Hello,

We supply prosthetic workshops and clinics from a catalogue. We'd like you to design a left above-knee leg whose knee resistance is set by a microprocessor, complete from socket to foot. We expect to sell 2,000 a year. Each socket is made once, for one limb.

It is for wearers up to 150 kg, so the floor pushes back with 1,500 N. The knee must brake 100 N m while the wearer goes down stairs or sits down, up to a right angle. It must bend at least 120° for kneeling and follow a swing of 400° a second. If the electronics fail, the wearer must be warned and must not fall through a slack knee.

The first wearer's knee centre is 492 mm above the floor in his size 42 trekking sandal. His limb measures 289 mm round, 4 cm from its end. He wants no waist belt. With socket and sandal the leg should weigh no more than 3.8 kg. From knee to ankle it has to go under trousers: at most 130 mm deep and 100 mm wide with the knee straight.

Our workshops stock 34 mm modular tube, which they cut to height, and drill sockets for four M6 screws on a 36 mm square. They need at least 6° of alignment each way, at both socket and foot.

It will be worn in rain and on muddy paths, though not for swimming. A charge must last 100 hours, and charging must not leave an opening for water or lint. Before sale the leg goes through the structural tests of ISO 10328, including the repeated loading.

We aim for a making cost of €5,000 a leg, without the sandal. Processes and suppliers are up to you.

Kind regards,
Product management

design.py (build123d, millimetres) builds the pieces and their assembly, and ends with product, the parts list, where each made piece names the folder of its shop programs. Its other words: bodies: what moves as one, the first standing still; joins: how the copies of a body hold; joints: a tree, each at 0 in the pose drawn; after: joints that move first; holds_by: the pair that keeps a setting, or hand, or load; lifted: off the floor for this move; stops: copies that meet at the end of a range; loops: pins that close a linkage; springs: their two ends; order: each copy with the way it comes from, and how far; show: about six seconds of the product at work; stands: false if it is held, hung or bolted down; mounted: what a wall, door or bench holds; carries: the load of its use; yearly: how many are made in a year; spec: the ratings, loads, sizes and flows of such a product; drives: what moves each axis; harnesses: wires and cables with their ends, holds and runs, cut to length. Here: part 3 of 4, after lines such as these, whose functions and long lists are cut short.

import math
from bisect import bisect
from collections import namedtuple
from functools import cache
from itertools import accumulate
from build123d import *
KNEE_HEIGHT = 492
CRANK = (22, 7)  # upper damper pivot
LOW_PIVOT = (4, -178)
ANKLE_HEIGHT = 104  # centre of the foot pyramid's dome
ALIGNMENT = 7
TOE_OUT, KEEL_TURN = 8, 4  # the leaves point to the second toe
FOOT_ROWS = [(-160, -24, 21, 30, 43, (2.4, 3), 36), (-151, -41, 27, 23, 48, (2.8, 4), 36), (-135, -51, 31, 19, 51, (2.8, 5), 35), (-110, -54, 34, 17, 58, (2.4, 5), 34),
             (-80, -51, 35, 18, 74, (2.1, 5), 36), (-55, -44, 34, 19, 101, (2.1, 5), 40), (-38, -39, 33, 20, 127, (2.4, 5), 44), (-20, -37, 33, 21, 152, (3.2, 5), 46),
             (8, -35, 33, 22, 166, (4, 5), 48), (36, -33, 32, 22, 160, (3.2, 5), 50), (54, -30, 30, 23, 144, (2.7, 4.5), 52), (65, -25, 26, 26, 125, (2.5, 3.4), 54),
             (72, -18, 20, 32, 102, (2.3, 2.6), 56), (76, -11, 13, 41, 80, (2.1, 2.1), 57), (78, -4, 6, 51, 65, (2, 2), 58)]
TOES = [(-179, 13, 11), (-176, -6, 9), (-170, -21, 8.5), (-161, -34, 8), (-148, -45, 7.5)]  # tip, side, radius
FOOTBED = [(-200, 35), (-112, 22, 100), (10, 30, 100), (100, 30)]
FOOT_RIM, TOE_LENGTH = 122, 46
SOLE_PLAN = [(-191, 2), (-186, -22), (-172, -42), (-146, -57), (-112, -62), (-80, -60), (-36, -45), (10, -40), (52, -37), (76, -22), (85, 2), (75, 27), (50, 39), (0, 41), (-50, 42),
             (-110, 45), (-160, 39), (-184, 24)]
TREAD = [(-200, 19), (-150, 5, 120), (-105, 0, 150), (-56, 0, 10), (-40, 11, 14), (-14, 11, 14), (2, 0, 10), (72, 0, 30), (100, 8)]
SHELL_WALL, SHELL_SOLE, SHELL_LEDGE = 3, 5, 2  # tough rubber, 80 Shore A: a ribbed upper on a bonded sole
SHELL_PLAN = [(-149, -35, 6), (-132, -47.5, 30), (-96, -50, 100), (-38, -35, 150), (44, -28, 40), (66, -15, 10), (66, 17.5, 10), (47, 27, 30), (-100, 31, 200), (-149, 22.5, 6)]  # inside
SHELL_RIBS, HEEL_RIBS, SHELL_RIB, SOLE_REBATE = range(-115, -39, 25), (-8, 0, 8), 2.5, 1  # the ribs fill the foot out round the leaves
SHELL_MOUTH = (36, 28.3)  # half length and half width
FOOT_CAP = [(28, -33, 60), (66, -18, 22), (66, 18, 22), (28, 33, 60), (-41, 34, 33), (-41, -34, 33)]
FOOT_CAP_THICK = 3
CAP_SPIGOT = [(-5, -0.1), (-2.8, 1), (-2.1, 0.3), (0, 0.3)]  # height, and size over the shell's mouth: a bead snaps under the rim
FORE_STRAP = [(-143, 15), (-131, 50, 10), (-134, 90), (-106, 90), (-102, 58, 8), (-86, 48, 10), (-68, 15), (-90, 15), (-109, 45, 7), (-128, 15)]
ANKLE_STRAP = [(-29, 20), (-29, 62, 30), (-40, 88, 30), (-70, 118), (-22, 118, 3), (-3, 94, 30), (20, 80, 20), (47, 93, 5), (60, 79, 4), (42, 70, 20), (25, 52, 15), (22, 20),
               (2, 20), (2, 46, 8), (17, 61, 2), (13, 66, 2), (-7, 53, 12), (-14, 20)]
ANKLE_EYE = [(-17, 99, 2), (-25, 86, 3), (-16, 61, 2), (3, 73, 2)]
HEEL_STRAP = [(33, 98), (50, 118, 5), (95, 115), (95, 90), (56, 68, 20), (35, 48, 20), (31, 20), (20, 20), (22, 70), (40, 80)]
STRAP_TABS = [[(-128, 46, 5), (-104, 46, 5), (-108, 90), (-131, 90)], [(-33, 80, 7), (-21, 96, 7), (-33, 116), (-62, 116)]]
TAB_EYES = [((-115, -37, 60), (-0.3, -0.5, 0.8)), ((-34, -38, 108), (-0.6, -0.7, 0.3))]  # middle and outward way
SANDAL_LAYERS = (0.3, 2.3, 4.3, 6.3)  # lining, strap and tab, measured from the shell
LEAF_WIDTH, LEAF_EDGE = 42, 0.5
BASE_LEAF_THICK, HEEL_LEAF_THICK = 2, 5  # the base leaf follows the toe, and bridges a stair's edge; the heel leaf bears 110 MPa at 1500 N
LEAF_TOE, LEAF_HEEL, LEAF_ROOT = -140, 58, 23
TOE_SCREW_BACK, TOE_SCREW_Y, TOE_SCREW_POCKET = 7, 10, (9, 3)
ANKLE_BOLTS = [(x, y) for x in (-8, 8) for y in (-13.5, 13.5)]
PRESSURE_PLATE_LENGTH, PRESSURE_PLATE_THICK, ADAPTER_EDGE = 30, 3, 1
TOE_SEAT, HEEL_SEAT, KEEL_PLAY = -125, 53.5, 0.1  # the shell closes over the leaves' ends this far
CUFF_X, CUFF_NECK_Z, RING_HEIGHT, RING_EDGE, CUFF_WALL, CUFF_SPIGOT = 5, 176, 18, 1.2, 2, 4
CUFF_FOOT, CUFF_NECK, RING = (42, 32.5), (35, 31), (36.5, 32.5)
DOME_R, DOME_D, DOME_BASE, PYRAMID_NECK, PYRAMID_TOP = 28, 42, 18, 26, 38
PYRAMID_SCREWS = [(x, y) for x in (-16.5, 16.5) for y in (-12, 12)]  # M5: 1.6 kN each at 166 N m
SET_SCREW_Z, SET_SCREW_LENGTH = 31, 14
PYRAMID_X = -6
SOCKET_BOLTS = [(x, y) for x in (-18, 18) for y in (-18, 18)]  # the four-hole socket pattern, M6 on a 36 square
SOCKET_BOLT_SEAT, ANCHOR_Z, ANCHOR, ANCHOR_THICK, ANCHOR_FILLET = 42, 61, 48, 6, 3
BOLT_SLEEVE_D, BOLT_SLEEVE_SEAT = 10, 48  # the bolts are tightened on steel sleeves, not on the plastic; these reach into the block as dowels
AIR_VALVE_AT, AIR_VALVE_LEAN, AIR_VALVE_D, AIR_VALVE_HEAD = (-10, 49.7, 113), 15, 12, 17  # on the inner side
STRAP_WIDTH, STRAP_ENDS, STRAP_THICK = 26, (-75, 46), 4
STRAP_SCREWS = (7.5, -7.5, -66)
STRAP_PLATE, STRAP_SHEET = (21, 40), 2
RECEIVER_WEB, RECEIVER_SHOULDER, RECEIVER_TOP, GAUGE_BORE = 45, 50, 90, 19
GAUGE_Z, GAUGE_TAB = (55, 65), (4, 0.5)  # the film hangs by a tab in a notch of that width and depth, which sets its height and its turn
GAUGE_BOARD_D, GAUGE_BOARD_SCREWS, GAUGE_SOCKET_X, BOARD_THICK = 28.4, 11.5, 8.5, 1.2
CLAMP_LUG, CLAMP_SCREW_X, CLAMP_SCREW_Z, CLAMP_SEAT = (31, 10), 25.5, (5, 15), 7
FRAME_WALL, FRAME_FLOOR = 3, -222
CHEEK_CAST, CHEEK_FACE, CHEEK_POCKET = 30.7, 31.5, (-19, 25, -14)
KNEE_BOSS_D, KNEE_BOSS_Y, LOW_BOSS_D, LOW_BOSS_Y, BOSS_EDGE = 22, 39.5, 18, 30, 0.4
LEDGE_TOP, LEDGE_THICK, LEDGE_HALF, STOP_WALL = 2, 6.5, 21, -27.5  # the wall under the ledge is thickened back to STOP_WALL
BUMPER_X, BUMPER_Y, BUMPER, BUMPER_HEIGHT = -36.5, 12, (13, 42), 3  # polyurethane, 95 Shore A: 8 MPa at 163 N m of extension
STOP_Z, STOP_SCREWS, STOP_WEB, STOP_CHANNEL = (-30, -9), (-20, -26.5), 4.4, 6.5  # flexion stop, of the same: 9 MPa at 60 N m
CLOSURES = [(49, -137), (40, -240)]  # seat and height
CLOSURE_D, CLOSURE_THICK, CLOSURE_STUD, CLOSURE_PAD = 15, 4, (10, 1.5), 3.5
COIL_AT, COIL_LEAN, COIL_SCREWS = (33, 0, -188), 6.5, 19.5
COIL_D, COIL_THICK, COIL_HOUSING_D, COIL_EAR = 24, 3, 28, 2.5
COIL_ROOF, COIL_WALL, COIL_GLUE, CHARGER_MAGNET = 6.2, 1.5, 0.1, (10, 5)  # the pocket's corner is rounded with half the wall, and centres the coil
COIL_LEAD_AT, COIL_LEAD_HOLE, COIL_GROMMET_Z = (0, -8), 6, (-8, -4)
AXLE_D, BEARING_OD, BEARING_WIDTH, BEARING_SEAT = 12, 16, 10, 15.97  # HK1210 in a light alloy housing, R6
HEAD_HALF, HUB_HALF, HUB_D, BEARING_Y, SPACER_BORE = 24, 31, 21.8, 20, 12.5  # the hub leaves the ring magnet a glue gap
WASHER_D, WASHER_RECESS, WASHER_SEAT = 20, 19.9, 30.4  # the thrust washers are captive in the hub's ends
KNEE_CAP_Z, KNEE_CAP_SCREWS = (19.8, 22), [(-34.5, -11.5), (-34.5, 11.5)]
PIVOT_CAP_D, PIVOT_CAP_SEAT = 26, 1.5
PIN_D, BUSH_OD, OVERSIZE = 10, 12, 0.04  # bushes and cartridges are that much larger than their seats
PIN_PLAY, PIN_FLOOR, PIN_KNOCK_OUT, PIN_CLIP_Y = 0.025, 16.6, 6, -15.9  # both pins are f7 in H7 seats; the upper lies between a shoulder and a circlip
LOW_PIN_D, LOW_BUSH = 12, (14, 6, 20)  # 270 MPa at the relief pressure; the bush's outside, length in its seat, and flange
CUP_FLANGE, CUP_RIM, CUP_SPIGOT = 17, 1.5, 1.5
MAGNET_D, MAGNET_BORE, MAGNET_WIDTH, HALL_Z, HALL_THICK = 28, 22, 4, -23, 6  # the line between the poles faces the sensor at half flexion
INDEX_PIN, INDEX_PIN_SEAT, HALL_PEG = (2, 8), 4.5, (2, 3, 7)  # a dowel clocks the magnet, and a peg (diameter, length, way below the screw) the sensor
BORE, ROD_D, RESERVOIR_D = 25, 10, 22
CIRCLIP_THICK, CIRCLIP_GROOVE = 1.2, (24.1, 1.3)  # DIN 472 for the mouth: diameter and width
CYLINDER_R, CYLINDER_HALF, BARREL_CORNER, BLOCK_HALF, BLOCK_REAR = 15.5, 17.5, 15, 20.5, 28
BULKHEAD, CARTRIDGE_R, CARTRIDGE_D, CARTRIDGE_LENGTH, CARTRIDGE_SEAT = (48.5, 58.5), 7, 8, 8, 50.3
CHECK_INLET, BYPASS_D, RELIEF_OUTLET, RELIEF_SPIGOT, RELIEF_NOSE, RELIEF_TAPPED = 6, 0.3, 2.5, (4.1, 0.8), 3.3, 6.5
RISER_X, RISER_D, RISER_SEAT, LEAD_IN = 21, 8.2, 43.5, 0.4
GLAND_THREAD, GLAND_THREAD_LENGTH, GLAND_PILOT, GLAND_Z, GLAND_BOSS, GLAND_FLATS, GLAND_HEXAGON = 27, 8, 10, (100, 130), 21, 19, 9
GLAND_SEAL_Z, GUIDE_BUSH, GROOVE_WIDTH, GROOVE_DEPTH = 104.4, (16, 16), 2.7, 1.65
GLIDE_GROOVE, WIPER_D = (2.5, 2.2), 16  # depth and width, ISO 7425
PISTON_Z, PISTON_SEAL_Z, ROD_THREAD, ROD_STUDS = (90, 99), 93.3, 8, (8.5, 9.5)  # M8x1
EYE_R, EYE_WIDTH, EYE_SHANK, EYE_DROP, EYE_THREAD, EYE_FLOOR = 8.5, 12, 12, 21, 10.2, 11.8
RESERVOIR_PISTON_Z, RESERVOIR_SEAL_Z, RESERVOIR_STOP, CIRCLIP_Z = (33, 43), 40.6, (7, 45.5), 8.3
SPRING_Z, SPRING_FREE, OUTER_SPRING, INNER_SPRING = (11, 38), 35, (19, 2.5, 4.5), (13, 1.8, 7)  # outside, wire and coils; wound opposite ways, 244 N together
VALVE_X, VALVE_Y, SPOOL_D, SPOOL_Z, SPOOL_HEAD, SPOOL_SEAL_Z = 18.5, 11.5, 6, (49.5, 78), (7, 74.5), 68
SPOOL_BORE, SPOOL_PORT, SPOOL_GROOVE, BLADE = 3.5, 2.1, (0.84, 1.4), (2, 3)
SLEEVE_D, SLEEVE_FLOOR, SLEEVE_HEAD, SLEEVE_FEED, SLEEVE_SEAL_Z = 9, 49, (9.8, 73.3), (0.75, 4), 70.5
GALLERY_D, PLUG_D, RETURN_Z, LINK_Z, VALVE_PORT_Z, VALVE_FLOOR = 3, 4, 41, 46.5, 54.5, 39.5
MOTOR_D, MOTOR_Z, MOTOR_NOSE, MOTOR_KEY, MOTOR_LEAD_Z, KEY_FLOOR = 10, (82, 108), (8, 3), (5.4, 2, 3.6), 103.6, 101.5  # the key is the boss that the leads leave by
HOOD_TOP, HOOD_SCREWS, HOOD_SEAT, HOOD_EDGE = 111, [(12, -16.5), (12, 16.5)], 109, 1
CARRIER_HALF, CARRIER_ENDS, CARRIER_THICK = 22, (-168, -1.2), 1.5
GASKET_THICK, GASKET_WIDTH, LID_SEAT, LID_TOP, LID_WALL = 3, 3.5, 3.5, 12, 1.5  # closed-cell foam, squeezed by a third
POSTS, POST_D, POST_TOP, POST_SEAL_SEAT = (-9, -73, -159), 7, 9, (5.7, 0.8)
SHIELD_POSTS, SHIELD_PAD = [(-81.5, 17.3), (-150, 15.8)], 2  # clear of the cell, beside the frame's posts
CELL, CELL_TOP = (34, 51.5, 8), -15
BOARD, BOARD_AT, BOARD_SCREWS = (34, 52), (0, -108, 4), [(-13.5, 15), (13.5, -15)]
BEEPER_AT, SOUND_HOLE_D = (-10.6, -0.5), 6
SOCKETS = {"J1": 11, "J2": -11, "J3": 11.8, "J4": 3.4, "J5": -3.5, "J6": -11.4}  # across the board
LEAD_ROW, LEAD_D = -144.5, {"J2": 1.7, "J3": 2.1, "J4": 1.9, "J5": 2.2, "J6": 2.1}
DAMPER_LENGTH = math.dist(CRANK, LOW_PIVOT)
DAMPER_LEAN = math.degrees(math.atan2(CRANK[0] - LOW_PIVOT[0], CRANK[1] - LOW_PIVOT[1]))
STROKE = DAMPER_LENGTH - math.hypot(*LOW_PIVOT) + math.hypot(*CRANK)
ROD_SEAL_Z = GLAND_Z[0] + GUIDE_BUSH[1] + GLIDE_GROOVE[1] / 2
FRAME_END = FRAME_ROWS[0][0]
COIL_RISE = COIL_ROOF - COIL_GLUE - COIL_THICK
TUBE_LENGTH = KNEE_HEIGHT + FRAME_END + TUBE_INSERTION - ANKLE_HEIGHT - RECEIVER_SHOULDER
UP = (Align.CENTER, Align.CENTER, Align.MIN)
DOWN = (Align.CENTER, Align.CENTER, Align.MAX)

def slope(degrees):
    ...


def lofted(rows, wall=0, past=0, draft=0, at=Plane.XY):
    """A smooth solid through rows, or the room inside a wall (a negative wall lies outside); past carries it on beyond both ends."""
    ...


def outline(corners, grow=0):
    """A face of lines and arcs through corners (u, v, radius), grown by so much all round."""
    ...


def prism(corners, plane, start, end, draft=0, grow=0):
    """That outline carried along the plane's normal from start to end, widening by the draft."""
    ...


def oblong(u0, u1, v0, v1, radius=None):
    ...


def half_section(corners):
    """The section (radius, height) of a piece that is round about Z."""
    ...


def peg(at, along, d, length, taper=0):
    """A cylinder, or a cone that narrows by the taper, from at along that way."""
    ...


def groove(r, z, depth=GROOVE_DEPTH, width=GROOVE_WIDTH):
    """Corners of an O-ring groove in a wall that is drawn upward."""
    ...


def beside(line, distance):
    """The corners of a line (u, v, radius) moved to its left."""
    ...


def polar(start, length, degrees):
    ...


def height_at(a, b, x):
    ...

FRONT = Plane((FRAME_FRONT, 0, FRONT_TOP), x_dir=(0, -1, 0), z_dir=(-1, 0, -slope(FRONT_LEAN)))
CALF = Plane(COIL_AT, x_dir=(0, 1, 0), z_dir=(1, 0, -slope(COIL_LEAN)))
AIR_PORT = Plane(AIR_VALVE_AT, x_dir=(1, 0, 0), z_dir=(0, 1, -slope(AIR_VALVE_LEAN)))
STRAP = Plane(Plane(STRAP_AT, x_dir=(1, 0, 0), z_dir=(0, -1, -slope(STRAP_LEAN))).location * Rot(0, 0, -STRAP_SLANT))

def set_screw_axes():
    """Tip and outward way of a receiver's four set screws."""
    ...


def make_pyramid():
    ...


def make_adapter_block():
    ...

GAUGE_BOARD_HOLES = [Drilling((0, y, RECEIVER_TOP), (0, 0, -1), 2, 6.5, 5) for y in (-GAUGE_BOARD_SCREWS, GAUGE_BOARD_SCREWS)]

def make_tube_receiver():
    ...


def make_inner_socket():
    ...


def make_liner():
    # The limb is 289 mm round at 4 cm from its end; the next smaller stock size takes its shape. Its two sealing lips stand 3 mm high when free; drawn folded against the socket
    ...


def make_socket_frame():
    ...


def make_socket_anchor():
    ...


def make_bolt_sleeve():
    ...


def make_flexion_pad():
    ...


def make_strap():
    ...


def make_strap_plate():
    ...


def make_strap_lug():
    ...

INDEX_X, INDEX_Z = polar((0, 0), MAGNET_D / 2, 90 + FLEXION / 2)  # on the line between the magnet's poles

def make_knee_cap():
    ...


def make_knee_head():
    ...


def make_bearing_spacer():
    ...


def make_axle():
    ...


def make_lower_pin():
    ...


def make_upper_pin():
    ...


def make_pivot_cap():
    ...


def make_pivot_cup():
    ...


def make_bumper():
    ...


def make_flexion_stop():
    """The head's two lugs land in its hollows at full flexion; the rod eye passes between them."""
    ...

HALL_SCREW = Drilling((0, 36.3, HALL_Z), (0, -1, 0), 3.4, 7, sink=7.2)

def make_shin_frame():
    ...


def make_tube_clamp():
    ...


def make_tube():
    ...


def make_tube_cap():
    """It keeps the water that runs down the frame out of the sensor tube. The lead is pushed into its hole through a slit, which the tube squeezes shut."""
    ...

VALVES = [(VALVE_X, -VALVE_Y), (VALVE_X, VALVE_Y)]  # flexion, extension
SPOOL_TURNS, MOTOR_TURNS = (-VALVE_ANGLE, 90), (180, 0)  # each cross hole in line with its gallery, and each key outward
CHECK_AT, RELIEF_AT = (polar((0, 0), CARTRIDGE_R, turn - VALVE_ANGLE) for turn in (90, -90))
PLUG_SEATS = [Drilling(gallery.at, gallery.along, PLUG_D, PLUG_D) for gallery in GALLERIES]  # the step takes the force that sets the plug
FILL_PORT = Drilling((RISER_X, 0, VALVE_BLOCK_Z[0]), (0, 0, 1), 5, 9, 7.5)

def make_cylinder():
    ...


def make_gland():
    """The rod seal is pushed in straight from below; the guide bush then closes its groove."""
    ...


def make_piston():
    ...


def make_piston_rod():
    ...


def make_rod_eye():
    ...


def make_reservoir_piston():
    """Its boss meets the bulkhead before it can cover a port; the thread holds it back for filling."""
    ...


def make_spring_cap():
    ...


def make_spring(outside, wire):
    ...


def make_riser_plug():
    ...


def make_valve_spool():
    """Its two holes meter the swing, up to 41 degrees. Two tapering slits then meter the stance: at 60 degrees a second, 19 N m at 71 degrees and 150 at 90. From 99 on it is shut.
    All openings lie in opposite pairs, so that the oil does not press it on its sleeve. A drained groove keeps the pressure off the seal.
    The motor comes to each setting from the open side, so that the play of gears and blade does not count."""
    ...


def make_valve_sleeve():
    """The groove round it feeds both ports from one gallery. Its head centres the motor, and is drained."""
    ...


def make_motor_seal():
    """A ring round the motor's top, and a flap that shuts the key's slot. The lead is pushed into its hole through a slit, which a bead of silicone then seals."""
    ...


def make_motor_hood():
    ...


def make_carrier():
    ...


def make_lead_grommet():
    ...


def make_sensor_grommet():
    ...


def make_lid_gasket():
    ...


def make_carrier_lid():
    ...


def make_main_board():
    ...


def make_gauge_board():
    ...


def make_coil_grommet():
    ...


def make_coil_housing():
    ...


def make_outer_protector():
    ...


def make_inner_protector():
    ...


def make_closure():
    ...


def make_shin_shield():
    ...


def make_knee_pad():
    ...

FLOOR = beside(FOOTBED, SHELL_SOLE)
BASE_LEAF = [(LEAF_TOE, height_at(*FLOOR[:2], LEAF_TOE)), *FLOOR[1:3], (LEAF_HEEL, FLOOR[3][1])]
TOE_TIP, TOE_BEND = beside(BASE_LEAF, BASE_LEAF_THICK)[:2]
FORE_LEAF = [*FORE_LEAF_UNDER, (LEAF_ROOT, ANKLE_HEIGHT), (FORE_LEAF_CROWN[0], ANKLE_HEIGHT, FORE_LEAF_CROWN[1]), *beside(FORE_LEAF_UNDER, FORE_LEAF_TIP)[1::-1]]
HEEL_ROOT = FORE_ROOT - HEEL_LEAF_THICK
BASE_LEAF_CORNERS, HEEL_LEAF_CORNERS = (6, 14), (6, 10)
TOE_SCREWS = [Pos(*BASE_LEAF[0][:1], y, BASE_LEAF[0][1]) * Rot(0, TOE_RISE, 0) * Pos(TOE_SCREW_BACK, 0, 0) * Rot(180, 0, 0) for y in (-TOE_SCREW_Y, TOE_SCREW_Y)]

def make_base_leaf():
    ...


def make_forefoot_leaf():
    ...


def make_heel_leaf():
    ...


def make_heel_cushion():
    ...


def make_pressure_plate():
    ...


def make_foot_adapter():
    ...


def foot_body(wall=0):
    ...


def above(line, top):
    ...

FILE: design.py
def toes():
    places = [Pos(tip, side, height_at(*FOOTBED[:2], tip) + r - 1.5) * Rot(0, 96, 0) for tip, side, r in TOES]
    return [place * Solid.revolve(half_section([(0, 0), (r, 0, r - 1.5), (r, TOE_LENGTH, r - 1.5), (0, TOE_LENGTH)]), 360, Axis.Z) for place, (_, _, r) in zip(places, TOES)]


def keel_seats():
    """The shell holds the leaves in a roofed pocket at the toe, between ribs along the forefoot, and under three ribs at the heel."""
    half, heel = LEAF_WIDTH / 2, BASE_LEAF_CORNERS[1]
    plan = [(0, -half), (LEAF_HEEL, -half, heel), (LEAF_HEEL, half, heel), (0, half)]
    with BuildPart() as seats:
        add(prism(oblong(-170, TOE_SEAT, -half - SHELL_WALL, half + SHELL_WALL), Plane.XY, 0, FOOT_RIM))
        add([prism(oblong(HEEL_SEAT, 90, y - SHELL_RIB / 2, y + SHELL_RIB / 2), Plane.XY, 0, FOOT_RIM) for y in HEEL_RIBS])
        add([prism(plan, Plane.XY, 0, BASE_LEAF[-1][1] + BASE_LEAF_THICK + KEEL_PLAY, grow=KEEL_PLAY), toe_pocket()], mode=Mode.SUBTRACT)
        add([prism(oblong(x, x + SHELL_RIB, side * (half + KEEL_PLAY), side * 70), Plane.XY, 0, FOOT_RIM) for x in SHELL_RIBS for side in (-1, 1)])
        add(above(FLOOR, FOOT_RIM), mode=Mode.INTERSECT)
    return seats.part


def toe_pocket():
    roof = [(x, height_at(*FORE_LEAF[-2:], x) + 0.5) for x in (TOE_BEND[0], LEAF_TOE)]  # over the toe screws' tips
    return prism([(LEAF_TOE, 0), (TOE_BEND[0], 0), *roof], Plane.XZ, -LEAF_WIDTH / 2 - KEEL_PLAY, LEAF_WIDTH / 2 + KEEL_PLAY, grow=KEEL_PLAY)


@cache
def shell_bodies():
    """The foot's outside, and the room in it."""
    with BuildPart() as outside:
        add(foot_body())
        for toe in toes():
            add(toe)
        add(above(FOOTBED, FOOT_RIM), mode=Mode.INTERSECT)
    with BuildPart() as room:
        add(lofted([(x - SHELL_WALL * max(x - 36, 0) / 42, y0 + SHELL_WALL, y1 - SHELL_WALL, 0, z1 - 1.5 * SHELL_WALL, *n, mid) for x, y0, y1, _, z1, n, mid in FOOT_ROWS[1:-1]]))
        add(prism(SHELL_PLAN, Plane.XY, 0, FOOT_RIM) & above(FLOOR, FOOT_RIM - SHELL_LEDGE), mode=Mode.INTERSECT)
        add(Rot(0, 0, KEEL_TURN) * keel_seats(), mode=Mode.SUBTRACT)
        add(prism(SHELL_PLAN, Plane.XY, 15, FOOT_RIM, grow=SOLE_REBATE) & above(FLOOR, 0))
        add(Pos(CUFF_X, 0) * oval_cone([(FOOT_RIM - SHELL_LEDGE, *SHELL_MOUTH), (FOOT_RIM + 1, *SHELL_MOUTH)]))
    return outside.part, room.part


def make_foot_shell():
    outside, room = shell_bodies()
    with BuildPart() as shell:
        add(outside)
        add(room, mode=Mode.SUBTRACT)
    return shell.part


def toe_screw_pockets():
    d, deep = TOE_SCREW_POCKET
    return [Rot(0, 0, KEEL_TURN) * peg(screw.position - (0, 0, deep), (0, 0, 1), d, 2 * deep, -2) for screw in TOE_SCREWS]


def make_foot_sole():
    with BuildPart() as sole:
        with BuildSketch():
            add(outline(SHELL_PLAN, SOLE_REBATE))
        extrude(amount=FOOT_RIM)
        add(across(FOOTBED + FLOOR[::-1]), mode=Mode.INTERSECT)
        add(toe_screw_pockets(), mode=Mode.SUBTRACT)
    return sole.part


def make_foot_cap():
    long, wide = SHELL_MOUTH
    with BuildPart() as cap:
        add(prism(FOOT_CAP, Plane.XY, 0, FOOT_CAP_THICK))
        fillet(cap.edges().group_by(Axis.Z)[-1], 2)
        with BuildSketch(Plane((CUFF_X, 0, FOOT_CAP_THICK))):  # locates the cuff
            Ellipse(CUFF_FOOT[0] - CUFF_WALL - 0.5, CUFF_FOOT[1] - CUFF_WALL - 0.2)
            Ellipse(CUFF_FOOT[0] - CUFF_WALL - 2, CUFF_FOOT[1] - CUFF_WALL - 1.7, mode=Mode.SUBTRACT)
        extrude(amount=2)
        with Locations((CUFF_X, 0)):
            add(oval_cone([(z, long + over, wide + over) for z, over in CAP_SPIGOT]))
            add(oval_cone([(CAP_SPIGOT[0][0], long - 1.3, wide - 1.3), (0, long - 1.2, wide - 1.2), (FOOT_CAP_THICK, long + 0.3, wide + 0.3)]), mode=Mode.SUBTRACT)
    return cap.part


def oval_cone(levels):
    """A body through ellipses of (height, half length, half width)."""
    return Solid.make_loft([Wire(Edge.make_ellipse(a, b, Plane.XY.offset(z))) for z, a, b in levels], ruled=True)


@cache
def cuff_bodies():
    """The cuff's outside, and the room in it."""
    foot, neck, top = FOOT_RIM + FOOT_CAP_THICK, CUFF_NECK_Z, CUFF_NECK_Z + CUFF_SPIGOT
    level = lambda z, oval, inset: (z, oval[0] - inset, oval[1] - inset)
    outside = oval_cone([level(foot, CUFF_FOOT, 0), level(neck, CUFF_NECK, 0)]) + oval_cone([level(neck, RING, CUFF_WALL + 0.05), level(top, RING, CUFF_WALL + 0.12)])
    return outside, oval_cone([level(foot - 1, CUFF_FOOT, CUFF_WALL - 0.05), level(neck, CUFF_NECK, CUFF_WALL), level(top + 1, CUFF_NECK, CUFF_WALL + 0.1)])


def make_ankle_cuff():
    outside, room = cuff_bodies()
    with BuildPart() as cuff:
        add(outside)
        add(room, mode=Mode.SUBTRACT)
    return cuff.part


def ring_body(inset, past=0):
    return oval_cone([(z, RING[0] - inset - z * slope(1), RING[1] - inset - z * slope(1)) for z in (-past, RING_HEIGHT + past)])


def make_cuff_ring():
    with BuildPart() as ring:
        add(ring_body(0))
        fillet(ring.edges().group_by(Axis.Z)[-1], RING_EDGE)
        add(ring_body(CUFF_WALL, 1), mode=Mode.SUBTRACT)
    return ring.part


# ---------------------------------------------------------------- the wearer's sandal

def sole_plan(inset=0):
    points = [Vector(*p) for p in SOLE_PLAN]
    ways = [(b - a).normalized() for a, b in zip(points[-1:] + points, points[1:] + points[:1])]
    return Face(Wire(Edge.make_spline([p + Vector(-w.Y, w.X) * inset for p, w in zip(points, ways)], periodic=True)))


def make_sandal_sole():
    with BuildPart() as sole:
        loft([Plane.XY.offset(z) * sole_plan(inset) for z, inset in ((-1, 2), (12, -1), (38, 1))])
        add(prism(TREAD + FOOTBED[::-1], Plane.XZ, -80, 80), mode=Mode.INTERSECT)
        add(Solid.extrude(sole_plan(2.5), (0, 0, 50)) & above(beside(FOOTBED, -2), 45), mode=Mode.SUBTRACT)
    return sole.part


def make_sandal_footbed():
    with BuildPart() as bed:
        extrude(sole_plan(2.6), 50, dir=(0, 0, 1))
        add(prism(beside(FOOTBED, -2) + FOOTBED[::-1], Plane.XZ, -80, 80), mode=Mode.INTERSECT)
    return bed.part


def sandal_layer(level, *patterns):
    """A layer of the sandal's upper, cut to patterns that are seen from the side."""
    pattern = patterns[0].fuse(*patterns[1:]) if patterns[1:] else patterns[0]
    return (foot_body(-SANDAL_LAYERS[level + 1]) & pattern & above(FOOTBED, FOOT_RIM - 0.5)) - foot_body(-SANDAL_LAYERS[level] + (level == 2))


def across(corners, grow=0):
    return prism(corners, Plane.XZ, -70, 70, grow=grow)


def tab_eye(middle, way):
    place = Plane(middle, x_dir=Vector(way).cross(Vector(1, 0, 0)), z_dir=way).offset(-7)
    return Solid.extrude(Face(Wire(Edge.make_ellipse(8, 4.5, place))), place.z_dir * 12)


def make_sandal_fore_lining():
    with BuildPart() as lining:
        add(sandal_layer(0, across(FORE_STRAP[:7], 3)))
        for toe in toes():
            add(toe, mode=Mode.SUBTRACT)
    return lining.part


def make_sandal_fore_strap():
    with BuildPart() as strap:
        add(sandal_layer(1, across(FORE_STRAP)))
        add(sandal_layer(2, across(STRAP_TABS[0])))
        add(tab_eye(*TAB_EYES[0]), mode=Mode.SUBTRACT)
    return strap.part


def make_sandal_ankle_lining():
    with BuildPart() as lining:
        add(sandal_layer(0, across(ANKLE_STRAP[:12], 4), across(HEEL_STRAP)))
    return lining.part


def make_sandal_ankle_strap():
    with BuildPart() as strap:
        add(sandal_layer(1, across(ANKLE_STRAP) - across(ANKLE_EYE)))
        add(sandal_layer(2, across(STRAP_TABS[1])))
        add(tab_eye(*TAB_EYES[1]), mode=Mode.SUBTRACT)
    return strap.part


# ---------------------------------------------------------------- bought parts

def sleeve(bore, outside, length):
    with BuildPart() as ring:
        Cylinder(outside / 2, length, align=UP)
        Cylinder(bore / 2, length, align=UP, mode=Mode.SUBTRACT)
    return ring.part


def socket_screw(d, length, head, key, depth):
    """A screw under the head's corners, with a hexagon socket."""
    top = head[-1][1]
    with BuildPart() as screw:
        revolve(half_section([(0, -length), (0.4 * d, -length), (d / 2, 0.1 * d - length), *head, (0, top)]))
        with BuildSketch(Plane.XY.offset(top)):
            RegularPolygon(key / 2, 6, major_radius=False)
        extrude(amount=-depth, mode=Mode.SUBTRACT)
    return screw.part


def make_cap_screw(d, length):
    across_head, key = {2: (3.8, 1.5), 5: (8.5, 4), 6: (10, 5)}[d]
    return socket_screw(d, length, [(d / 2, 0), (across_head / 2, 0), (across_head / 2, 0.9 * d), (0.45 * across_head, d)], key, 0.55 * d)


def make_button_screw(d, length):
    return socket_screw(d, length, [(d / 2, 0), (0.95 * d, 0), (0.95 * d, 0.08 * d), (0.75 * d, 0.4 * d, 0.8 * d), (0.38 * d, 0.55 * d)], {3: 2, 4: 2.5, 5: 3}[d], 0.33 * d)


def make_sunk_screw(d, length):
    return socket_screw(d, length, [(d / 2, -0.62 * d), (1.12 * d, 0)], {3: 2, 4: 2.5, 5: 3}[d], 0.44 * d)


def make_set_screw():
    return socket_screw(8, SET_SCREW_LENGTH, [(4, 0)], 4, 6)


def make_insert(d, length):
    with BuildPart() as insert:
        revolve(half_section(oblong(d / 2, d / 2 + 0.5, -length, 0)))
    return insert.part


def make_o_ring(bore, cord):
    with BuildPart() as ring:
        Torus((bore + cord) / 2, cord / 2)
    return ring.part


def make_needle_bearing():
    with BuildPart() as bearing:
        revolve(half_section([(6.3, 0), (BEARING_OD / 2, 0, 0.4), (BEARING_OD / 2, BEARING_WIDTH, 0.4), (6.3, BEARING_WIDTH), *groove(6.3, BEARING_WIDTH / 2, -1, BEARING_WIDTH - 1)[::-1]]))
        with Locations((0, 0, BEARING_WIDTH / 2)):
            with PolarLocations(AXLE_D / 2 + 0.76, 22):
                Cylinder(0.75, BEARING_WIDTH - 2)
    return bearing.part


def make_flanged_bush():
    (outside, long, flange), bore = LOW_BUSH, LOW_PIN_D / 2 + 0.01
    r = (outside + OVERSIZE) / 2
    with BuildPart() as bush:
        revolve(half_section([(bore, -long), (r - 0.2, -long), (r, 0.6 - long), (r, 0), (flange / 2, 0), (flange / 2, 1), (bore, 1, 0.9)]))
    return bush.part


def make_guide_bush():
    with BuildPart() as bush:
        add(sleeve(ROD_D + 0.02, GUIDE_BUSH[0] + OVERSIZE, GUIDE_BUSH[1]))
        chamfer(bush.edges().filter_by(GeomType.CIRCLE), 0.3)
    return bush.part


def make_glide_seal(inside):
    """A PTFE ring on a rubber one, drawn as one and as large as when free"""
    deep, wide = GLIDE_GROOVE
    with BuildPart() as seal:
        revolve(half_section(oblong(inside / 2 - 0.2, inside / 2 + deep + 0.2, 0.2 - wide / 2, wide / 2 - 0.2, 0.8)))
    return seal.part

def make_circlip(outside, inside, eye, thick=1):
    x, y = polar((0, 0), inside / 2 - eye / 4, 30)
    with BuildPart() as ring:
        with BuildSketch():
            Circle(outside / 2)
            with Locations((eye / 4, 0)):
                Circle(inside / 2, mode=Mode.SUBTRACT)
            with Locations((x, -y), (x, y)):
                Circle(eye)
                Circle(eye / 2, mode=Mode.SUBTRACT)
            Rectangle(outside, 2 * y - 1.8 * eye, align=(Align.MIN, Align.CENTER), mode=Mode.SUBTRACT)
        extrude(amount=thick)
    return ring.part


def make_cartridge(d, length):
    """A check valve or an expander plug: a ball shows in its mouth."""
    with BuildPart() as cartridge:
        revolve(half_section([(0, 0), (0.46 * d, 0), (d / 2, 0.1 * d), (d / 2, length), (0.3 * d, length), (0.3 * d, length - 0.3 * d), (0.25 * d, length - 0.3 * d), (0.25 * d, length - 0.05 * d, 0.24 * d), (0, length - 0.05 * d)]))
    return cartridge.part


def make_bypass_valve():
    with BuildPart() as valve:
        add(make_cartridge(CARTRIDGE_D + OVERSIZE, CARTRIDGE_LENGTH))
        Cylinder(BYPASS_D / 2, CARTRIDGE_LENGTH, align=UP, mode=Mode.SUBTRACT)
    return valve.part


def make_relief_valve():
    r, (spigot, deep) = CARTRIDGE_D / 2, RELIEF_SPIGOT
    with BuildPart() as valve:  # its spigot is screwed down on the seat's floor, and backs the seal, which the oil presses from outside
        revolve(half_section([(0, 1.5), (RELIEF_OUTLET / 2, 1.5), (RELIEF_OUTLET / 2, 0), (spigot / 2, 0), (spigot / 2, deep), (r - 0.55, deep), (r - 0.55, RELIEF_NOSE), (r, RELIEF_NOSE + 0.5),
                              (r, CARTRIDGE_LENGTH), (0, CARTRIDGE_LENGTH)]))
        with BuildSketch(Plane.XY.offset(CARTRIDGE_LENGTH)):
            RegularPolygon(2, 6, major_radius=False)
        extrude(amount=-2.5, mode=Mode.SUBTRACT)
        with Locations((0, 0, CARTRIDGE_LENGTH)):  # its inlet
            Cylinder(RELIEF_OUTLET / 2, 3.5, align=DOWN, mode=Mode.SUBTRACT)
    return valve.part


def make_air_valve():
    r, head = AIR_VALVE_D / 2, AIR_VALVE_HEAD / 2
    with BuildPart() as valve:  # it lets the air out as the limb goes in; its button lets it back
        revolve(half_section([(0, -2.5), (r, -2.5), (r, 0.1), (head, 0.1), (head, 2.4, 1), (4, 2.4), (4, 3.2, 0.5), (0, 3.2)]))
    return valve.part


def make_wiper():
    rod, r = ROD_D / 2, WIPER_D / 2
    with BuildPart() as wiper:
        revolve(half_section([(rod + 1, 0), (r, 0), (r + 0.1, 0.5), (r + 0.1, 3), (rod + 1, 3), (rod + 0.4, 4), (rod - 0.1, 4)]))
    return wiper.part


def make_valve_motor():
    (low, top), (nose, long) = MOTOR_Z, MOTOR_NOSE
    with BuildPart() as motor:  # gearhead, motor and position sensor
        revolve(half_section([(0, low + 3), (1.52, low + 3), (1.52, low - long), (nose / 2 - 0.3, low - long), (nose / 2 - 0.02, low - long + 0.3), (nose / 2 - 0.02, low), (MOTOR_D / 2, low), *groove(MOTOR_D / 2, low + 8, 0.2, 0.4),
                              *groove(MOTOR_D / 2, top - 4, 0.2, 0.4), (MOTOR_D / 2, top), (0, top)]))
        with Locations((0, 0, MOTOR_LEAD_Z)):  # the sensor counts the blade's angle from this boss
            Box(MOTOR_KEY[0], MOTOR_D / 2 + MOTOR_KEY[1], MOTOR_KEY[2], align=(Align.CENTER, Align.MIN, Align.CENTER))
    return motor.part


def make_valve_motor_shaft():
    top, tip, half = SPOOL_Z[1], SPOOL_Z[1] - BLADE[1] + 0.2, BLADE[0] / 2 - 0.01
    with BuildPart() as shaft:  # it ends in a blade, tapered to find the spool's slot
        revolve(half_section([(0, tip), (2.2, tip), (2.2, top + 0.9), (1.5, top + 0.9), (1.5, MOTOR_Z[0] + 2.9), (0, MOTOR_Z[0] + 2.9)]))
        for side in (-1, 1):
            add(prism([(side * y, z) for y, z in ((half - 0.5, tip), (3, tip), (3, top + 0.2), (half, top + 0.2), (half, tip + 0.8))], Plane.YZ, -3, 3), mode=Mode.SUBTRACT)
    return shaft.part


def make_ring_magnet():
    with BuildPart() as magnet:
        add(sleeve(MAGNET_BORE, MAGNET_D, MAGNET_WIDTH))
        with Locations((MAGNET_D / 2, 0)):
            Cylinder(INDEX_PIN[0] / 2 + 0.15, MAGNET_WIDTH, align=UP, mode=Mode.SUBTRACT)
    return magnet.part


def make_index_pin():
    with BuildPart() as pin:
        Cylinder(INDEX_PIN[0] / 2, INDEX_PIN[1], align=UP)
        chamfer(pin.edges().filter_by(GeomType.CIRCLE), 0.2)
    return pin.part


def make_angle_sensor():
    d, long, below = HALL_PEG
    with BuildPart() as sensor:
        with BuildSketch():
            add(outline(oblong(-7, 7, -below - d, -HALL_Z - MAGNET_D / 2 - 1, 1.5)))
            Circle(1.5, mode=Mode.SUBTRACT)
        extrude(amount=HALL_THICK)
        with Locations((0, -below)):
            Cylinder(d / 2 - 0.04, long, align=DOWN)
    return sensor.part


def make_sound_vent():
    with BuildPart() as vent:
        Cylinder(4.5, 0.3, align=UP)
    return vent.part


def make_cell():
    with BuildPart() as cell:
        Box(CELL[0], CELL[1] - 4.5, CELL[2], align=(Align.CENTER, Align.MAX, Align.MIN))
        fillet(cell.edges().filter_by(Axis.Y), 2.4)
        with Locations((0, -CELL[1], CELL[2] / 2)):  # protection board
            Box(CELL[0] - 1.5, 4.5, 3.6, align=(Align.CENTER, Align.MIN, Align.CENTER))
    return cell.part


def make_charging_coil():
    hole = CHARGER_MAGNET[0] / 2 + 0.1
    with BuildPart() as coil:  # a winding in a ferrite pot
        revolve(half_section([(hole, 0), (COIL_D / 2, 0), (COIL_D / 2, COIL_THICK), (11, COIL_THICK), (11, COIL_THICK - 0.4), (hole + 1, COIL_THICK - 0.4), (hole + 1, COIL_THICK), (hole, COIL_THICK)]))
    return coil.part


def make_charger_magnet():
    with BuildPart() as magnet:
        Cylinder(CHARGER_MAGNET[0] / 2, CHARGER_MAGNET[1], align=DOWN)
    return magnet.part


def make_gauge_film():
    """The grids lie on the bore's wall, half a diameter above its floor, where the strain is even. A swelling rubber mandrel presses them on while the epoxy cures."""
    (low, top), (wide, deep), r = GAUGE_Z, GAUGE_TAB, GAUGE_BORE / 2 - 0.05
    notch, half = RECEIVER_TOP - deep, wide / 2 - 0.05
    with BuildPart() as film:
        revolve(half_section([(r - 0.3, top), (r, top), (r, notch), (r + 4, notch), (r + 4, notch + 0.3), (r - 0.3, notch + 0.3)]))
        add(prism(oblong(-GAUGE_BORE, 0, -half, half), Plane.XY, top, RECEIVER_TOP), mode=Mode.INTERSECT)
        revolve(half_section(oblong(r - 0.3, r, low, top)))
        add(prism(oblong(-r, 2 - r, -3, 3), Plane.XY, top, top + 3) & peg((0, 0, top), (0, 0, 1), 2 * r, 3))  # the leads' terminal
    return film.part


# ---------------------------------------------------------------- places

KNEE = Pos(0, 0, KNEE_HEIGHT)
FOOT = Rot(0, 0, TOE_OUT)
KEEL = FOOT * Rot(0, 0, KEEL_TURN)
ANKLE = KEEL * Pos(0, 0, ANKLE_HEIGHT)
HIP_SIDE = KNEE * Pos(PYRAMID_X, 0, 0)  # the upper pyramid
LOW = KNEE * Pos(LOW_PIVOT[0], 0, LOW_PIVOT[1])
DAMPER = LOW * Rot(0, DAMPER_LEAN, 0)
EYE = DAMPER * Pos(0, 0, DAMPER_LENGTH) * Rot(90, 0, 0)
ON_FRONT, ON_CALF, ON_STRAP = (KNEE * plane.location for plane in (FRONT, CALF, STRAP))
SIDES = [Rot(90, 0, 0), Rot(-90, 0, 0)]  # Z toward the outer side, and toward the inner side
SET_SCREWS = [receiver * Plane(tip + way * SET_SCREW_LENGTH, z_dir=way).location for receiver in (ANKLE, HIP_SIDE) for tip, way in set_screw_axes()]
PLUGS = [DAMPER * Plane(Vector(seat.at) + Vector(seat.along) * seat.depth, z_dir=-Vector(seat.along)).location for seat in PLUG_SEATS]
FILLER = DAMPER * Pos(FILL_PORT.at) * Rot(180, 0, 0)


def spot(place, *point):
    return [round(v, 3) for v in (place * Pos(*point)).position]


def heading(place, *way):
    return [round(v, 5) for v in (place * Pos(*(way or (0, 0, 1)))).position - place.position]


if __name__ == "__main__":
    pyramid, pivot_cap, pivot_cup, closure, spool = make_pyramid(), make_pivot_cap(), make_pivot_cup(), make_closure(), make_valve_spool()
    valve_sleeve, motor_seal, bolt_sleeve = make_valve_sleeve(), make_motor_seal(), make_bolt_sleeve()
    assembly = Compound(children=[
        FOOT * make_sandal_sole(),  # Sandal sole-1
        FOOT * make_sandal_footbed(),  # Sandal footbed-1
        FOOT * make_sandal_fore_lining(),  # Sandal fore lining-1
        FOOT * make_sandal_fore_strap(),  # Sandal fore strap-1
        FOOT * make_sandal_ankle_lining(),  # Sandal ankle lining-1
        FOOT * make_sandal_ankle_strap(),  # Sandal ankle strap-1
        FOOT * make_foot_shell(),  # Foot shell-1
        FOOT * make_foot_sole(),  # Foot sole-1
        KEEL * make_base_leaf(),  # Base leaf-1
        KEEL * make_forefoot_leaf(),  # Forefoot leaf-1
        KEEL * make_heel_leaf(),  # Heel leaf-1
        KEEL * make_heel_cushion(),  # Heel cushion-1
        KEEL * Pos(0, 0, HEEL_ROOT - PRESSURE_PLATE_THICK) * make_pressure_plate(),  # Pressure plate-1
        *[KEEL * place * make_button_screw(4, 5) for place in TOE_SCREWS],  # Toe screw
        *[KEEL * Pos(x, y, HEEL_ROOT - PRESSURE_PLATE_THICK) * Rot(180, 0, 0) * make_cap_screw(6, 25) for x, y in ANKLE_BOLTS],  # Ankle bolt
        ANKLE * make_foot_adapter(),  # Foot adapter-1
        ANKLE * pyramid,  # Pyramid-1
        FOOT * Pos(0, 0, FOOT_RIM) * make_foot_cap(),  # Foot cap-1
        FOOT * Pos(CUFF_X, 0, 0) * make_ankle_cuff(),  # Ankle cuff-1
        FOOT * Pos(CUFF_X, 0, CUFF_NECK_Z) * make_cuff_ring(),  # Cuff ring-1
        ANKLE * make_tube_receiver(),  # Tube receiver-1
        *[place * make_set_screw() for place in SET_SCREWS],  # Set screw
        ANKLE * make_gauge_film(),  # Gauge film-1
        ANKLE * Pos(0, 0, RECEIVER_TOP) * make_gauge_board(),  # Gauge board-1
        *[ANKLE * Pos(hole.at) * Pos(0, 0, BOARD_THICK) * make_cap_screw(2, 5) for hole in GAUGE_BOARD_HOLES],  # Gauge board screw
        ANKLE * Pos(0, 0, RECEIVER_SHOULDER) * make_tube(),  # Tube-1
        ANKLE * Pos(0, 0, RECEIVER_SHOULDER + TUBE_LENGTH) * make_tube_cap(),  # Tube cap-1
        KNEE * make_shin_frame(),  # Shin frame-1
        KNEE * Pos(0, 0, FRAME_END) * make_tube_clamp(),  # Tube clamp-1
        *[KNEE * Pos(CLAMP_SCREW_X, CLAMP_SEAT, FRAME_END + z) * SIDES[1] * make_cap_screw(5, 16) for z in CLAMP_SCREW_Z],  # Clamp screw
        KNEE * Pos(BUMPER_X, 0, LEDGE_TOP) * make_bumper(),  # Bumper-1
        KNEE * make_flexion_stop(),  # Flexion stop-1
        *[KNEE * Pos(STOP_WALL + STOP_WEB, 0, z) * Rot(0, 90, 0) * make_button_screw(3, 8) for z in STOP_SCREWS],  # Stop screw
        KNEE * make_knee_head(),  # Knee head-1
        HIP_SIDE * pyramid,  # Pyramid-2
        *[place * Pos(*at, DOME_BASE) * make_sunk_screw(5, 12) for place in (ANKLE, HIP_SIDE) for at in PYRAMID_SCREWS],  # Pyramid screw
        KNEE * make_knee_cap(),  # Knee cap-1
        *[KNEE * Pos(x, y, KNEE_CAP_Z[1]) * make_sunk_screw(3, 16) for x, y in KNEE_CAP_SCREWS],  # Cap screw
        *[KNEE * side * Pos(0, 0, BEARING_Y) * make_needle_bearing() for side in SIDES],  # Needle bearing
        KNEE * SIDES[0] * make_bearing_spacer(),  # Bearing spacer-1
        *[KNEE * side * Pos(0, 0, WASHER_SEAT) * sleeve(AXLE_D + 0.2, WASHER_D, 1) for side in SIDES],  # Thrust washer
        KNEE * Plane((0, HEAD_HALF, 0), x_dir=(INDEX_X, 0, INDEX_Z), z_dir=(0, 1, 0)).location * make_ring_magnet(),  # Ring magnet-1
        KNEE * Pos(INDEX_X, HEAD_HALF - INDEX_PIN_SEAT, INDEX_Z) * SIDES[1] * make_index_pin(),  # Index pin-1
        KNEE * Pos(0, CHEEK_CAST, HALL_Z) * SIDES[0] * make_angle_sensor(),  # Angle sensor-1
        KNEE * Pos(HALL_SCREW.at) * SIDES[1] * Pos(0, 0, 3.36 - HALL_SCREW.sink / 2) * make_sunk_screw(3, 10),  # Sensor screw-1
        KNEE * SIDES[0] * make_axle(),  # Axle-1
        *[KNEE * side * Pos(0, 0, KNEE_BOSS_Y) * pivot_cap for side in SIDES],  # Pivot cap
        *[KNEE * side * Pos(0, 0, KNEE_BOSS_Y + PIVOT_CAP_SEAT) * make_button_screw(5, 12) for side in SIDES],  # Axle screw
        LOW * SIDES[0] * make_lower_pin(),  # Lower pin-1
        *[LOW * side * Pos(0, 0, LOW_BOSS_Y) * pivot_cup for side in SIDES],  # Pivot cup
        *[LOW * side * Pos(0, 0, LOW_BOSS_Y + CUP_RIM) * make_sunk_screw(4, 10) for side in SIDES],  # Pin screw
        DAMPER * make_cylinder(),  # Cylinder-1
        *[DAMPER * side * Pos(0, 0, CYLINDER_HALF) * make_flanged_bush() for side in SIDES],  # Flanged bush
        DAMPER * Pos(*CHECK_AT, CARTRIDGE_SEAT) * make_cartridge(CARTRIDGE_D + OVERSIZE, CARTRIDGE_LENGTH),  # Check valve-1
        DAMPER * Pos(RISER_X, 0, RISER_SEAT) * make_bypass_valve(),  # Bypass check valve-1
        DAMPER * Pos(*RELIEF_AT, CARTRIDGE_SEAT) * make_relief_valve(),  # Relief valve-1
        DAMPER * Pos(*RELIEF_AT, CARTRIDGE_SEAT + 0.4) * make_o_ring(4, 1),  # Relief seal-1
        *[place * make_cartridge(PLUG_D + OVERSIZE / 2, PLUG_D) for place in PLUGS],  # Gallery plug
        DAMPER * Pos(RISER_X, 0, 0) * make_riser_plug(),  # Riser plug-1
        FILLER * sleeve(5.1, 9, 1),  # Sealing ring-1
        FILLER * Pos(0, 0, 1) * make_button_screw(5, 6),  # Filler screw-1
        DAMPER * make_gland(),  # Gland-1
        DAMPER * Pos(0, 0, GLAND_Z[0]) * make_guide_bush(),  # Guide bush-1
        DAMPER * Pos(0, 0, GLAND_SEAL_Z) * make_o_ring(21, 2),  # Bore seal-1
        DAMPER * Pos(0, 0, ROD_SEAL_Z) * make_glide_seal(ROD_D),  # Rod seal-1
        DAMPER * Pos(0, 0, GLAND_Z[1] - 3) * make_wiper(),  # Wiper-1
        DAMPER * make_piston(),  # Piston-1
        DAMPER * Pos(0, 0, PISTON_SEAL_Z) * make_glide_seal(BORE - 2 * GLIDE_GROOVE[0]),  # Piston seal-1
        DAMPER * make_piston_rod(),  # Piston rod-1
        EYE * make_rod_eye(),  # Rod eye-1
        EYE * Pos(0, 0, -EYE_WIDTH / 2) * sleeve(PIN_D + 0.02, BUSH_OD + OVERSIZE, EYE_WIDTH),  # Bush-1
        EYE * Pos(0, 0, -PIN_FLOOR) * make_upper_pin(),  # Upper pin-1
        EYE * Pos(0, 0, -PIN_CLIP_Y) * make_circlip(PIN_D + 0.4, 8.2, 1.2),  # Pin circlip-1
        DAMPER * make_reservoir_piston(),  # Reservoir piston-1
        DAMPER * Pos(0, 0, RESERVOIR_SEAL_Z) * make_o_ring(18, 2),  # Reservoir seal-1
        DAMPER * Pos(0, 0, SPRING_Z[0]) * make_spring(*OUTER_SPRING[:2]),  # Reservoir spring-1
        DAMPER * Pos(0, 0, SPRING_Z[0]) * make_spring(*INNER_SPRING[:2]),  # Inner spring-1
        DAMPER * make_spring_cap(),  # Spring cap-1
        DAMPER * Pos(0, 0, CIRCLIP_Z) * make_circlip(CIRCLIP_GROOVE[0], 20, 2, CIRCLIP_THICK),  # Circlip-1
        *[DAMPER * Pos(at) * Rot(0, 0, turn) * valve_sleeve for at, turn in zip(VALVES, SPOOL_TURNS)],  # Valve sleeve
        *[DAMPER * Pos(*at, SLEEVE_SEAL_Z) * make_o_ring(7, 1) for at in VALVES],  # Sleeve seal
        *[DAMPER * Pos(at) * Rot(0, 0, turn) * spool for at, turn in zip(VALVES, SPOOL_TURNS)],  # Valve spool
        *[DAMPER * Pos(*at, SPOOL_SEAL_Z) * make_o_ring(4, 1) for at in VALVES],  # Spool seal
        *[DAMPER * Pos(*at, SPOOL_Z[1]) * sleeve(4.5, 7.5, 1) for at in VALVES],  # Spool washer
        *[DAMPER * Pos(at) * Rot(0, 0, turn) * make_valve_motor() for at, turn in zip(VALVES, MOTOR_TURNS)],  # Valve motor
        *[DAMPER * Pos(at) * Rot(0, 0, turn) * make_valve_motor_shaft() for at, turn in zip(VALVES, SPOOL_TURNS)],  # Valve motor shaft
        *[DAMPER * Pos(at) * Rot(0, 0, turn) * motor_seal for at, turn in zip(VALVES, MOTOR_TURNS)],  # Motor seal
        DAMPER * make_motor_hood(),  # Motor hood-1
        *[DAMPER * Pos(*at, HOOD_SEAT) * make_cap_screw(2, 6) for at in HOOD_SCREWS],  # Hood screw
        ON_FRONT * make_carrier(),  # Carrier-1
        *[ON_FRONT * Pos(BOARD_AT) * Pos(at) * make_insert(2, 3) for at in BOARD_SCREWS],  # Board insert
        ON_FRONT * make_lead_grommet(),  # Lead grommet-1
        ON_FRONT * make_sensor_grommet(),  # Sensor grommet-1
        ON_FRONT * Pos(0, CELL_TOP, CARRIER_THICK) * make_cell(),  # Cell-1
        ON_FRONT * Pos(BOARD_AT) * make_main_board(),  # Main board-1
        *[ON_FRONT * Pos(BOARD_AT) * Pos(u, v, BOARD_THICK) * make_cap_screw(2, 4) for u, v in BOARD_SCREWS],  # Board screw
        ON_FRONT * Pos(0, 0, CARRIER_THICK) * make_lid_gasket(),  # Lid gasket-1
        ON_FRONT * make_carrier_lid(),  # Carrier lid-1
        *[ON_FRONT * Pos(0, v, POST_TOP + POST_SEAL_SEAT[1] / 2) * make_o_ring(3.5, 1) for v in POSTS],  # Post seal
        ON_FRONT * Pos(BEEPER_AT[0], BOARD_AT[1] + BEEPER_AT[1], LID_TOP) * make_sound_vent(),  # Sound vent-1
        *[ON_FRONT * Pos(0, v, top) * make_insert(3, 4) for v, top in SHIELD_POSTS],  # Shield insert
        *[ON_FRONT * Pos(0, v, LID_TOP) * make_sunk_screw(3, 8) for v in POSTS],  # Lid screw
        ON_CALF * Pos(0, 0, COIL_RISE) * make_charging_coil(),  # Charging coil-1
        ON_CALF * Pos(0, 0, COIL_ROOF) * make_charger_magnet(),  # Charger magnet-1
        ON_CALF * make_coil_housing(),  # Coil housing-1
        ON_CALF * Pos(*COIL_LEAD_AT) * make_coil_grommet(),  # Coil grommet-1
        *[ON_CALF * Pos(0, v, COIL_EAR) * make_button_screw(3, 6) for v in (-COIL_SCREWS, COIL_SCREWS)],  # Coil screw
        KNEE * make_outer_protector(),  # Outer protector-1
        KNEE * make_inner_protector(),  # Inner protector-1
        *[KNEE * Pos(seat, 0, z) * Rot(0, 90, 0) * closure for seat, z in CLOSURES],  # Closure
        *[KNEE * Pos(seat + CLOSURE_THICK, 0, z) * Rot(0, 90, 0) * make_sunk_screw(3, 12) for seat, z in CLOSURES],  # Closure screw
        KNEE * make_shin_shield(),  # Shin shield-1
        *[ON_FRONT * Pos(0, v, top + SHIELD_PAD) * make_button_screw(3, 6) for v, top in SHIELD_POSTS],  # Shield screw
        KNEE * make_knee_pad(),  # Knee pad-1
        HIP_SIDE * make_adapter_block(),  # Adapter block-1
        *[HIP_SIDE * Pos(x, y, SOCKET_BOLT_SEAT) * Rot(180, 0, 0) * make_cap_screw(6, 25) for x, y in SOCKET_BOLTS],  # Socket bolt
        *[HIP_SIDE * Pos(x, y, BOLT_SLEEVE_SEAT) * bolt_sleeve for x, y in SOCKET_BOLTS],  # Bolt sleeve
        KNEE * make_socket_frame(),  # Socket frame-1
        HIP_SIDE * Pos(0, 0, ANCHOR_Z) * make_socket_anchor(),  # Socket anchor-1
        KNEE * make_inner_socket(),  # Inner socket-1
        KNEE * AIR_PORT.location * make_air_valve(),  # Air valve-1
        KNEE * make_liner(),  # Liner-1
        KNEE * make_flexion_pad(),  # Flexion pad-1
        *[ON_STRAP * Pos(0, v) * make_insert(4, 4) for v in STRAP_SCREWS],  # Strap insert
        ON_STRAP * make_strap(),  # Strap-1
        ON_STRAP * Pos(0, 0, STRAP_THICK) * make_strap_plate(),  # Strap plate-1
        ON_STRAP * Pos(0, 0, STRAP_THICK) * Rot(0, 0, -90) * make_strap_lug(),  # Strap lug-1
        *[ON_STRAP * Pos(0, v, STRAP_THICK + STRAP_SHEET) * make_button_screw(4, 10) for v in STRAP_SCREWS],  # Strap screw
    ])


# ---------------------------------------------------------------- product

def made(name, material, finish, *threads):
    return {name: {"folder": name.lower().replace(" ", "_"), "material": material, "finish": finish, **({"threads": list(threads)} if threads else {})}}


def bought(name, sold_as, material=None, finish="stainless steel", grams=None, **more):
    return {name: {"bought": sold_as, "finish": finish, **({"material": material, "grams": grams} if grams else {}), **more}}


def thread(male, d, pitch, start, end):
    ends = [list(p) if isinstance(p, tuple) else [0, 0, p] for p in (start, end)]
    return {"male": male, "d": d, "pitch": pitch, "from": ends[0], "to": ends[1]}


def copies(name, count):
    return [f"{name}-{k + 1}" for k in range(count)]


def put(names, way=None, travel=40, **more):
    return {"put": [names] if isinstance(names, str) else names, **({"from": way, "travel": travel} if way else {}), **more}


def from_both_sides(name, travel=30):
    return [put(f"{name}-1", OUTWARD, travel), put(f"{name}-2", INWARD, travel)]


def set_screw_steps(numbers):
    return [put(f"Set screw-{k}", heading(SET_SCREWS[k - 1]), SET_SCREW_LENGTH + 3) for k in numbers]


ABOVE, BELOW, OUTWARD, INWARD, BEHIND = [0, 0, 1], [0, 0, -1], [0, -1, 0], [0, 1, 0], [1, 0, 0]
ROD_END, BASE_END, AHEAD = heading(DAMPER), heading(DAMPER, 0, 0, -1), heading(ON_FRONT)
ALLOY, BRIGHT, GREY = "aluminium 7075-T6", "aluminium", "#85878a plastic"
SANDAL, MOTOR = "trekking sandal, left, size 42", "coreless gear motor 10 mm, 3 V 0.25 A, 64:1, 0.02 N m, 200 rpm, with absolute position sensor"
SANDAL_PARTS = [f"Sandal {part}-1" for part in ("sole", "footbed", "fore lining", "fore strap", "ankle lining", "ankle strap")]
LOWER_SCREWS, UPPER_SCREWS = (1, 2, 3, 4), (5, 6, 7, 8)
FOOT_FLANGE, HEAD_FLANGE = copies("Pyramid screw", 4), copies("Pyramid screw", 8)[4:]
ALIGNING = {"tilt": [-ALIGNMENT, ALIGNMENT], "lean": [-ALIGNMENT, ALIGNMENT], "turn": [-3, 3]}  # the turn is only the play of slack screws; toe-out is set at the tube clamp
BACKED_OFF = 1260
RESERVOIR_STROKE = STROKE * (ROD_D / RESERVOIR_D) ** 2


def gait(knee, flexion_valve, extension_valve, seconds):
    pivot = Vector(CRANK[0], 0, CRANK[1]).rotate(Axis.Y, knee)
    stroke = DAMPER_LENGTH - math.dist((pivot.X, pivot.Z), LOW_PIVOT)
    return {"move": {"knee": knee, "socket alignment.tilt": 0, "flexion valve": flexion_valve, "extension valve": extension_valve, "reservoir": round(RESERVOIR_STROKE * stroke / STROKE, 2)}, "seconds": seconds}


def end(place, at, out, on, by="lead", **more):
    return {"on": on, "by": by, "at": spot(place, *at), "out": heading(place, *out), **more}


def taped(place, at, along, on):
    return {"by": "tape", "on": on, "at": spot(place, *at), "along": heading(place, *along)}


def main_socket(ref, **more):
    return {"board": "Main board-1", "ref": ref, **more}


def on_wall(ref, v):
    return taped(ON_FRONT, (SOCKETS[ref], v, -FRAME_WALL - 1), (0, 1, 0), "Shin frame-1")


def in_grommet(ref, copy="Lead grommet-1", v=LEAD_ROW):
    return {"by": copy, "at": spot(ON_FRONT, SOCKETS[ref], v, 0), "along": AHEAD, "after": copy}


def harness(name, after, a, b, holds, way, nets, cover="twisted"):
    """Loose fine-stranded wires from end a to end b, pin to pin."""
    wires = [[net, f"a.{pin}", f"b.{pin}", f"AWG30 silicone {colour}", amps] for pin, (net, colour, amps) in enumerate(nets, 1)]
    return {"name": name, "after": after, "ends": {"a": a, "b": b}, "holds": holds, "runs": [{"via": ["a", *way, "b"], "cover": cover}], "wires": wires}


def motor_lead(name, net, motor, side, ref, colour):
    flank = side * (BLOCK_HALF + 1.2)
    holds = {"upper": taped(DAMPER, (15, flank, 87), (0, 0, -1), "Cylinder-1"), "lower": {"tie": "Cylinder-1", "at": spot(DAMPER, 11, flank, 50), "along": BASE_END}, "window": in_grommet(ref)}
    way = [20, "upper", 38, "lower", 70, spot(DAMPER, 1, side * 21.5, 25), spot(DAMPER, -14, side * 18, 24), "window", 12]
    return harness(name, "Filler screw-1", end(DAMPER, (VALVE_X, side * (VALVE_Y + MOTOR_D / 2 + MOTOR_KEY[1]), MOTOR_LEAD_Z), (0, side, -0.3), motor, row=heading(DAMPER, 1, 0, 0), pitch=0.8),
                   main_socket(ref, after="Pin screw-2"), holds, way,
                   [(f"{net}_A", "grey", 0.25), (f"{net}_B", "blue", 0.25), ("GND", "black", 0.01), (f"{net}_POS", "white", 0.001), ("+3V0", "brown", 0.01)], f"{colour} sleeve")


# Rails. VBAT: the cell, 3.7 V, fused at 1 A; charged with 0.2 A from the coil (J5) by U6 behind the series regulator Q5, while Q3 signals to the charger. +3V0: regulator U2, 0.2 A.
# Flexion motor: bridge U3 (1.8 A) on VBAT, J3. Extension motor: U7, J6. Their position sensors share those leads, on +3V0.
# J3 has five ways and J6 six, one of them blank, so that the two leads cannot be crossed.
# The cell has the only JST GH plug, J1, which latches; it is too large for the other sockets, which are JST SH and all differ in their ways.
# Knee angle: Hall sensor on J2. Ankle moment and load: bridges, gauge board, tube and knee cables, J4. Beeper and vibrator are on the board.
# The knee moment is worked out from those
# There is no brake and no stop button: on a fault or a low cell the processor sets a high flexion resistance, opens the extension valve, and warns.
# If the cell, its plug or the fuse opens, the reserve capacitor C13 feeds VBAT long enough for both.
TUBE_NETS = [("+3V0", "red", 0.01), ("TUBE_SCL", "yellow", 0.001), ("TUBE_SDA", "green", 0.001), ("GND", "black", 0.01)]
TUBE_TOP = RECEIVER_SHOULDER + TUBE_LENGTH
TUBE_PLUG = (-11.5, 0, TUBE_TOP - 36)
